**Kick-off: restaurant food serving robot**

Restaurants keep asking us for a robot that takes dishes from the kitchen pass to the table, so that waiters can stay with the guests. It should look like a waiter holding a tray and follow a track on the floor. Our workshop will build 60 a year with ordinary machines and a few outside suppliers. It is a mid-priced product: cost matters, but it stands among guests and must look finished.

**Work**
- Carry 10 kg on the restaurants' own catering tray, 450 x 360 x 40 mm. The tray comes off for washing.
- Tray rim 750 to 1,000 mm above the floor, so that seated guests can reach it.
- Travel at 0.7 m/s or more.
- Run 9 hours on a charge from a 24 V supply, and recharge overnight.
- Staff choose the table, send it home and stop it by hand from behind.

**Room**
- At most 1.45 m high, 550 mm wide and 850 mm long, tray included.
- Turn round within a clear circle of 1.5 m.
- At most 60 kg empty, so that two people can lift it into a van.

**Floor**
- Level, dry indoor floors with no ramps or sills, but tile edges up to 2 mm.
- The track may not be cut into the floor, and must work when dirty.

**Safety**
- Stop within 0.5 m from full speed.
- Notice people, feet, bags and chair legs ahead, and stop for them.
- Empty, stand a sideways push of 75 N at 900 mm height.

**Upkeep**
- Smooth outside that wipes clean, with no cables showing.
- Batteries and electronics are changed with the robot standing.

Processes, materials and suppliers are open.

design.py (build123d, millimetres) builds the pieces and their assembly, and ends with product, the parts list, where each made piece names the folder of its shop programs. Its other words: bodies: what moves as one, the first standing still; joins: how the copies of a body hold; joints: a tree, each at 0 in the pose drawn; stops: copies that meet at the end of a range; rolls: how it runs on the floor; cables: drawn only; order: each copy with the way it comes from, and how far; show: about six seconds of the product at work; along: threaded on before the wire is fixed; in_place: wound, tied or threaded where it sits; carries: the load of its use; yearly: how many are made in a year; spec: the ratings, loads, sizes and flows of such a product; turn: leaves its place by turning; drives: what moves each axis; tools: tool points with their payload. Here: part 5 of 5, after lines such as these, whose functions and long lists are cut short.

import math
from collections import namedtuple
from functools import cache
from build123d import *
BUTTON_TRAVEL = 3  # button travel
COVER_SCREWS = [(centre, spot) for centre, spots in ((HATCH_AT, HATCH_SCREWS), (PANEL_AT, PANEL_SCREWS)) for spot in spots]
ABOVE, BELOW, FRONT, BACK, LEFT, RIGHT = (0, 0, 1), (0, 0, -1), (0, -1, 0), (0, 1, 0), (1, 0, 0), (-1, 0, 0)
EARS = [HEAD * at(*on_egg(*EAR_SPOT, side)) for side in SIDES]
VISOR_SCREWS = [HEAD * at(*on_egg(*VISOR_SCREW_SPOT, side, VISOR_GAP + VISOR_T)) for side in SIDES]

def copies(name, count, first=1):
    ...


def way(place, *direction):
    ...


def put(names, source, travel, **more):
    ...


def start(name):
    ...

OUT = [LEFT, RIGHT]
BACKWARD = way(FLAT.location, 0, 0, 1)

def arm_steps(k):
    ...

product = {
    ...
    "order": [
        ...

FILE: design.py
        put(copies("Cover screw", len(COVER_SCREWS)), BACKWARD, 15),
        {"group": "torso", "steps": [start("Torso-1"), put(copies("Screen insert", 4), BACK, 10)]},
        put("@torso", ABOVE, 260),
        *arm_steps(0),
        *arm_steps(1),
        put(copies("Beam screw", 4), BACK, 120),
        put(copies("Torso washer", 4), ABOVE, 10),
        put(copies("Torso screw", 4), ABOVE, 15),
        put("Touch panel-1", BACK, 35),
        put(copies("Screen screw", 4), BACK, 20),
        {"group": "carrier", "steps": [
            start("Tray carrier-1"),
            *[put(copies("Carrier nut", 2, 2 * k + 1), OUT[1 - k], 10) for k in (0, 1)],
            put(copies("Obstacle sensor", 2, 2), FRONT, 10),
            put(copies("Ranger screw", 4, 3), FRONT, 20),
            put(copies("Tray pad", 2) + copies("Tray spacer", 2), ABOVE, 10)]},
        put("@carrier", ABOVE, 70),
        *[put(copies("Thumb screw", 2, 2 * k + 1), OUT[k], 10) for k in (0, 1)],
        {"put": ["Left lead cover-1", "Right lead cover-1"], "path": [[0, 0, -100], [0, -400, 0]]},
        put(copies("Lead cover screw", 4), BELOW, 50),
        {"group": "face", "steps": [
            start("Face plate-1"),
            put(copies("Eye screw", 8), FRONT, 20),
            put(copies("Eye spacer", 8), BACK, 20),
            {"group": "eyes", "steps": [start("Eye board-1"), *[put([f"LED matrix-{n}", f"LED dots-{n}"], FRONT, 10) for n in (1, 2)]]},
            put("@eyes", BACK, 20),
            put(copies("Eye nut", 8), BACK, 15)]},
        {"group": "head bracket", "steps": [start("Head bracket-1"), put(copies("Head nut", 4), ABOVE, 10)]},
        {"group": "head", "steps": [
            start("Head shell-1"),
            *[put(f"Visor insert-{k + 1}", way(place, 0, 0, 1), 10) for k, place in enumerate(VISOR_SCREWS)],
            {"put": ["@head bracket"], "path": [[0, 0, 70], [0, -180, 0]]},
            put("Collar-1", BELOW, 10),
            put(copies("Head screw", 4), BELOW, 40),
            *[step for k, ear in enumerate(EARS) for step in (
                put(f"Ear-{k + 1}", way(ear, 0, 0, 1), 15),
                put(f"Ear screw-{k + 1}", way(ear, 0, 0, 1), 25),
                {"put": [f"Ear nut-{k + 1}"], "path": [way(ear, 0, 0, -60), [0, -160, 0]]})],
            put("@face", FRONT, 100),
            put(copies("Face screw", 2), FRONT, 80),
            put("Visor-1", FRONT, 80),
            *[put(f"Visor screw-{k + 1}", way(place, 0, 0, 1), 15) for k, place in enumerate(VISOR_SCREWS)]]},
        put("@head", ABOVE, 30),
        put("Collar screw-1", BACK, 40),
        put("Name plate-1", FRONT, 110),
        {"put": ["Scarf-1"], "in_place": "tied"},
        {"group": "tray", "steps": [start("Tray-1"), put(copies("Tray stud", 2), BELOW, 10)]},
        put("@tray", ABOVE, 50),
        put(copies("Tray nut", 2), BELOW, 20),
        put(["Wok-1", "Pot-1"], ABOVE, 50),
    ],
    "show": [
        {"light": True, "seconds": 0.5},
        {"move": {"roll": 700}, "seconds": 2.5},
        {"move": {"return button": BUTTON_TRAVEL}, "seconds": 0.5},
        {"move": {"return button": 0}, "seconds": 0.5},
        {"move": {"roll": 1200}, "seconds": 2},
    ],
    "spec": {"grams": 42000, "volts": 24, "run_hours": 9},
}
